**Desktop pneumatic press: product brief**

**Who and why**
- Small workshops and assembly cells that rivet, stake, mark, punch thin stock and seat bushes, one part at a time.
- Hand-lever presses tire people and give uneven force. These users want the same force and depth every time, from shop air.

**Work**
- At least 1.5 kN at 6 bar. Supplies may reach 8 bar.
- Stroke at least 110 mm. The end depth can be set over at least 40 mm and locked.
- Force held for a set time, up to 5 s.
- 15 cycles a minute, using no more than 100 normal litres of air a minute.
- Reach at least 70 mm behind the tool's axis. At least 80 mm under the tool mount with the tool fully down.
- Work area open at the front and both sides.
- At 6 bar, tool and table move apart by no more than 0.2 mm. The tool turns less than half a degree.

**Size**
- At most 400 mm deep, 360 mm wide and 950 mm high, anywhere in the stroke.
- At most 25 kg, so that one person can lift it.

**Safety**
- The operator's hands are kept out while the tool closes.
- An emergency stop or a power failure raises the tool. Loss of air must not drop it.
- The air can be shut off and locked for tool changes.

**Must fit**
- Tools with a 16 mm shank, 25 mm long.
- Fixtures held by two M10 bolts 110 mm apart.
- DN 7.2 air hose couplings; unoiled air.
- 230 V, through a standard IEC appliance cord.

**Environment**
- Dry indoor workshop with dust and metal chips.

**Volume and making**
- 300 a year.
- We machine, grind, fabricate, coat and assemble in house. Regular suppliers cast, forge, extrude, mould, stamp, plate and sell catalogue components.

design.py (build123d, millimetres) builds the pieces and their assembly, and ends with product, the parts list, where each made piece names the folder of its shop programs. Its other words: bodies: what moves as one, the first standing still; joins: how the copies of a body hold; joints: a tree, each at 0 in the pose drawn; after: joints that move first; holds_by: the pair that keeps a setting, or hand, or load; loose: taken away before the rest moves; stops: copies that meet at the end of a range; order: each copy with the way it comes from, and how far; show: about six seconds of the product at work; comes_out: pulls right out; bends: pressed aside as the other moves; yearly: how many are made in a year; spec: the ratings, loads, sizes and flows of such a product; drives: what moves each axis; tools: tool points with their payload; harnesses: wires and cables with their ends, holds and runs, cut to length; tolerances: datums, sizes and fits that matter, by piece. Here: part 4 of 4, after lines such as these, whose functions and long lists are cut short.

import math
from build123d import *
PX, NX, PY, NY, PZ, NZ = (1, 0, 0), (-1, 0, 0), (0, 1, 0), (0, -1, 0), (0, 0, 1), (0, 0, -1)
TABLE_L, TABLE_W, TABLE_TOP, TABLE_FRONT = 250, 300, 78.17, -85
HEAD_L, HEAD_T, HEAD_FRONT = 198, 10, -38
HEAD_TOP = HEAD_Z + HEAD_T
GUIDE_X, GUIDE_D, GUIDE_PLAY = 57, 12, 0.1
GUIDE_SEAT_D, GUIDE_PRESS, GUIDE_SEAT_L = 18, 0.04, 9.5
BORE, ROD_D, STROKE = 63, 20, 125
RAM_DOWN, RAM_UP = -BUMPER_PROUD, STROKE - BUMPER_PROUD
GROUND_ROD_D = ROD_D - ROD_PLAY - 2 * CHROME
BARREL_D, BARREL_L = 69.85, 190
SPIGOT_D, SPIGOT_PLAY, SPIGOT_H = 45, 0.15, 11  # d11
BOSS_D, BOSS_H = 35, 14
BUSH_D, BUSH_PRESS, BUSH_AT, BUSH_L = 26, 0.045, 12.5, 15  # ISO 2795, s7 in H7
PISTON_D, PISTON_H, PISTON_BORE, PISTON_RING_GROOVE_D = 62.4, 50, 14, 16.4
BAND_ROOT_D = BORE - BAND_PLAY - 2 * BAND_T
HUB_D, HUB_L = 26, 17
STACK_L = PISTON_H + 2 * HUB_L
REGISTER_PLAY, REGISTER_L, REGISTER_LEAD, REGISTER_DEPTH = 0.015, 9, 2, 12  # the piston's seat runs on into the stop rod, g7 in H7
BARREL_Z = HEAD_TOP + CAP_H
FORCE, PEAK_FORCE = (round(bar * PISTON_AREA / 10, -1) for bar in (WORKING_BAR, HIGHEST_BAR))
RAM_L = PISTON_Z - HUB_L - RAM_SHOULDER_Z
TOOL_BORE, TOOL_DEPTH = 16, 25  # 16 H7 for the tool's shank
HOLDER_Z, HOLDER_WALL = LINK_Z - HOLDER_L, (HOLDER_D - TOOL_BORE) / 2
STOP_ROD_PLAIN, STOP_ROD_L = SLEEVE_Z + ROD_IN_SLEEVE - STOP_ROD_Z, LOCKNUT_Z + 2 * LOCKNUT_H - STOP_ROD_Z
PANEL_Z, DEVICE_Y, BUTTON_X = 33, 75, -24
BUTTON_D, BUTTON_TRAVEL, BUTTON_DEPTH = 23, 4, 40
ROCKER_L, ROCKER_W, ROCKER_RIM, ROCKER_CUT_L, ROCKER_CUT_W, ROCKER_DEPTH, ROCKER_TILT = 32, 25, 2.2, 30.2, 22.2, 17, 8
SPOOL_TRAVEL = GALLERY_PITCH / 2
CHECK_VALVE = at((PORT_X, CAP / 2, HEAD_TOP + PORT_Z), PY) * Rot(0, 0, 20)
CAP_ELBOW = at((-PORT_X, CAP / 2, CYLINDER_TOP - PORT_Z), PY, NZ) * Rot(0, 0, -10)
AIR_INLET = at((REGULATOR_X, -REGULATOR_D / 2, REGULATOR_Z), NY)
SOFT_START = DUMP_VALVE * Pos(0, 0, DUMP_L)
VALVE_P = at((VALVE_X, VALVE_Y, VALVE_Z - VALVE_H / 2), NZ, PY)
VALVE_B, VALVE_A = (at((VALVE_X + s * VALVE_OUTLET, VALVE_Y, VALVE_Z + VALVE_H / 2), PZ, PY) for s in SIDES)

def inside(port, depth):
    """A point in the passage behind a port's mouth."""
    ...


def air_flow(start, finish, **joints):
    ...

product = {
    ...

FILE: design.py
    "tolerances": {
        # The head's top is parallel to the table's within 0.1 in 100
        "Head plate": {"datums": [[HEAD_FRONT + 5, 0, HEAD_T], [0, SPIGOT_D / 2, HEAD_T / 2]],
                       "features": [{"at": [0, 0, HEAD_T / 2], "size": "H9"}, {"at": [GUIDE_X, 0, HEAD_T / 2], "size": "H7", "position": 0.1}]},
        "Ram rod": {"datums": [[(PISTON_BORE + ROD_D) / 4, 0, RAM_L], [GROUND_ROD_D / 2, 0, RAM_L / 2]],
                    "features": [{"at": [(PISTON_BORE - REGISTER_PLAY) / 2, 0, RAM_L + STACK_L], "size": [-0.009, 0.009], "position": 0.04}]},
        "Stop rod": {"datums": [[(PISTON_BORE + ROD_D) / 4, 0, 0], [GROUND_ROD_D / 2, 0, STOP_ROD_PLAIN / 2]],
                     "features": [{"at": [0, 0, REGISTER_DEPTH / 2], "size": "H7", "position": 0.03}]},
        # The end faces of piston and hubs are parallel within 0.01
        "Piston": {"datums": [[BORE / 4, 0, PISTON_H], [PISTON_BORE / 2, 0, PISTON_H / 4]],
                   "features": [{"at": [PISTON_BORE / 2, 0, PISTON_H / 4], "size": "H8"}, {"at": [BAND_ROOT_D / 2, 0, PISTON_H / 2], "position": 0.03}]},
        "Cushion hub": {"features": [{"at": [0, 0, HUB_L / 2], "size": "H8"}]},
        "Guide bush": {"features": [{"at": [(GUIDE_SEAT_D + GUIDE_PRESS) / 2, 0, -GUIDE_SEAT_L / 2], "size": [-0.007, 0.007]}]},
        "Cylinder barrel": {"features": [{"at": [0, 0, BARREL_L / 2], "size": "H9", "ra": 0.4}]},
        "Tool holder": {"features": [{"at": [0, 0, TOOL_DEPTH / 2], "size": "H7", "ra": 0.8}]},
        **{cap: {"features": [{"at": [0, 0, BUSH_AT + BUSH_L / 2 - nose_h], "size": "H7", "ra": 0.8}]}
           for cap, nose_h in (("Lower cap", SPIGOT_H), ("Upper cap", BOSS_H))},
    },
    "show": [
        {"move": {"ram": RAM_UP}, "seconds": 2},  # the air comes on through the soft start, and lifts the ram slowly
        {"move": {"power": 2 * ROCKER_TILT}, "seconds": 0.4},
        {"move": {"right start": BUTTON_TRAVEL, "left start": BUTTON_TRAVEL}, "seconds": 0.3},
        {"move": {"valve": SPOOL_TRAVEL}, "seconds": 0.1},
        {"move": {"ram": RAM_DOWN}, "seconds": 1},
        {"move": {"ram": RAM_DOWN}, "seconds": 0.7},  # it presses until the timer runs out, with both buttons held
        {"move": {"valve": 0}, "seconds": 0.1},
        {"move": {"ram": RAM_UP}, "seconds": 1},
        {"move": {"right start": 0, "left start": 0}, "seconds": 0.4},
    ],
    "spec": {
        "size": [350, 326, 862],
        "grams": 21400,
        "volts": 230, "watts": 12,
        "work": [{"drive": "ram", "by": "fluid", "out": "ram", "travel": STROKE, "newtons": 1500, "rated": FORCE}],
        "loads": [{"on": "Tool holder-1", "newtons": FORCE, "way": PZ, "at": [0, 0, HOLDER_Z]},
                  {"on": "Table-1", "newtons": FORCE, "way": NZ, "at": [0, 0, TABLE_TOP]},
                  {"in": "Cylinder barrel-1", "bar": 10}],
        "flows": [air_flow(inside(AIR_INLET, 3), inside(SOFT_START, 3), open={"air off": 0}),  # shut inside the dump valve at its other end
                  *[air_flow(inside(VALVE_P, 3), inside(outlet, 3), open={"valve": shift}, shut={"valve": SPOOL_TRAVEL - shift})
                    for outlet, shift in ((VALVE_B, 0), (VALVE_A, SPOOL_TRAVEL))],
                  *[air_flow(inside(port, 10), [0, BORE / 2 - 10, room], open={"ram": STROKE / 2})
                    for port, room in ((CHECK_VALVE, BARREL_Z + 20), (CAP_ELBOW, BARREL_Z + BARREL_L - 20))]],
        "mates": [["Regulator body-1", "G1/4 port", list(AIR_INLET.position), NY],
                  ["Lower cap-1", "G3/8 port"], ["Upper cap-1", "G3/8 port"],
                  ["Head plate-1", "ISO mounting 63", [0, 0, HEAD_TOP], PZ],
                  ["Control housing-1", "22 hole", [TABLE_FRONT, DEVICE_Y, PANEL_Z], NX],
                  ["Control housing-1", "cutout 48", [TABLE_FRONT, 0, PANEL_Z], NX]],
    },
}
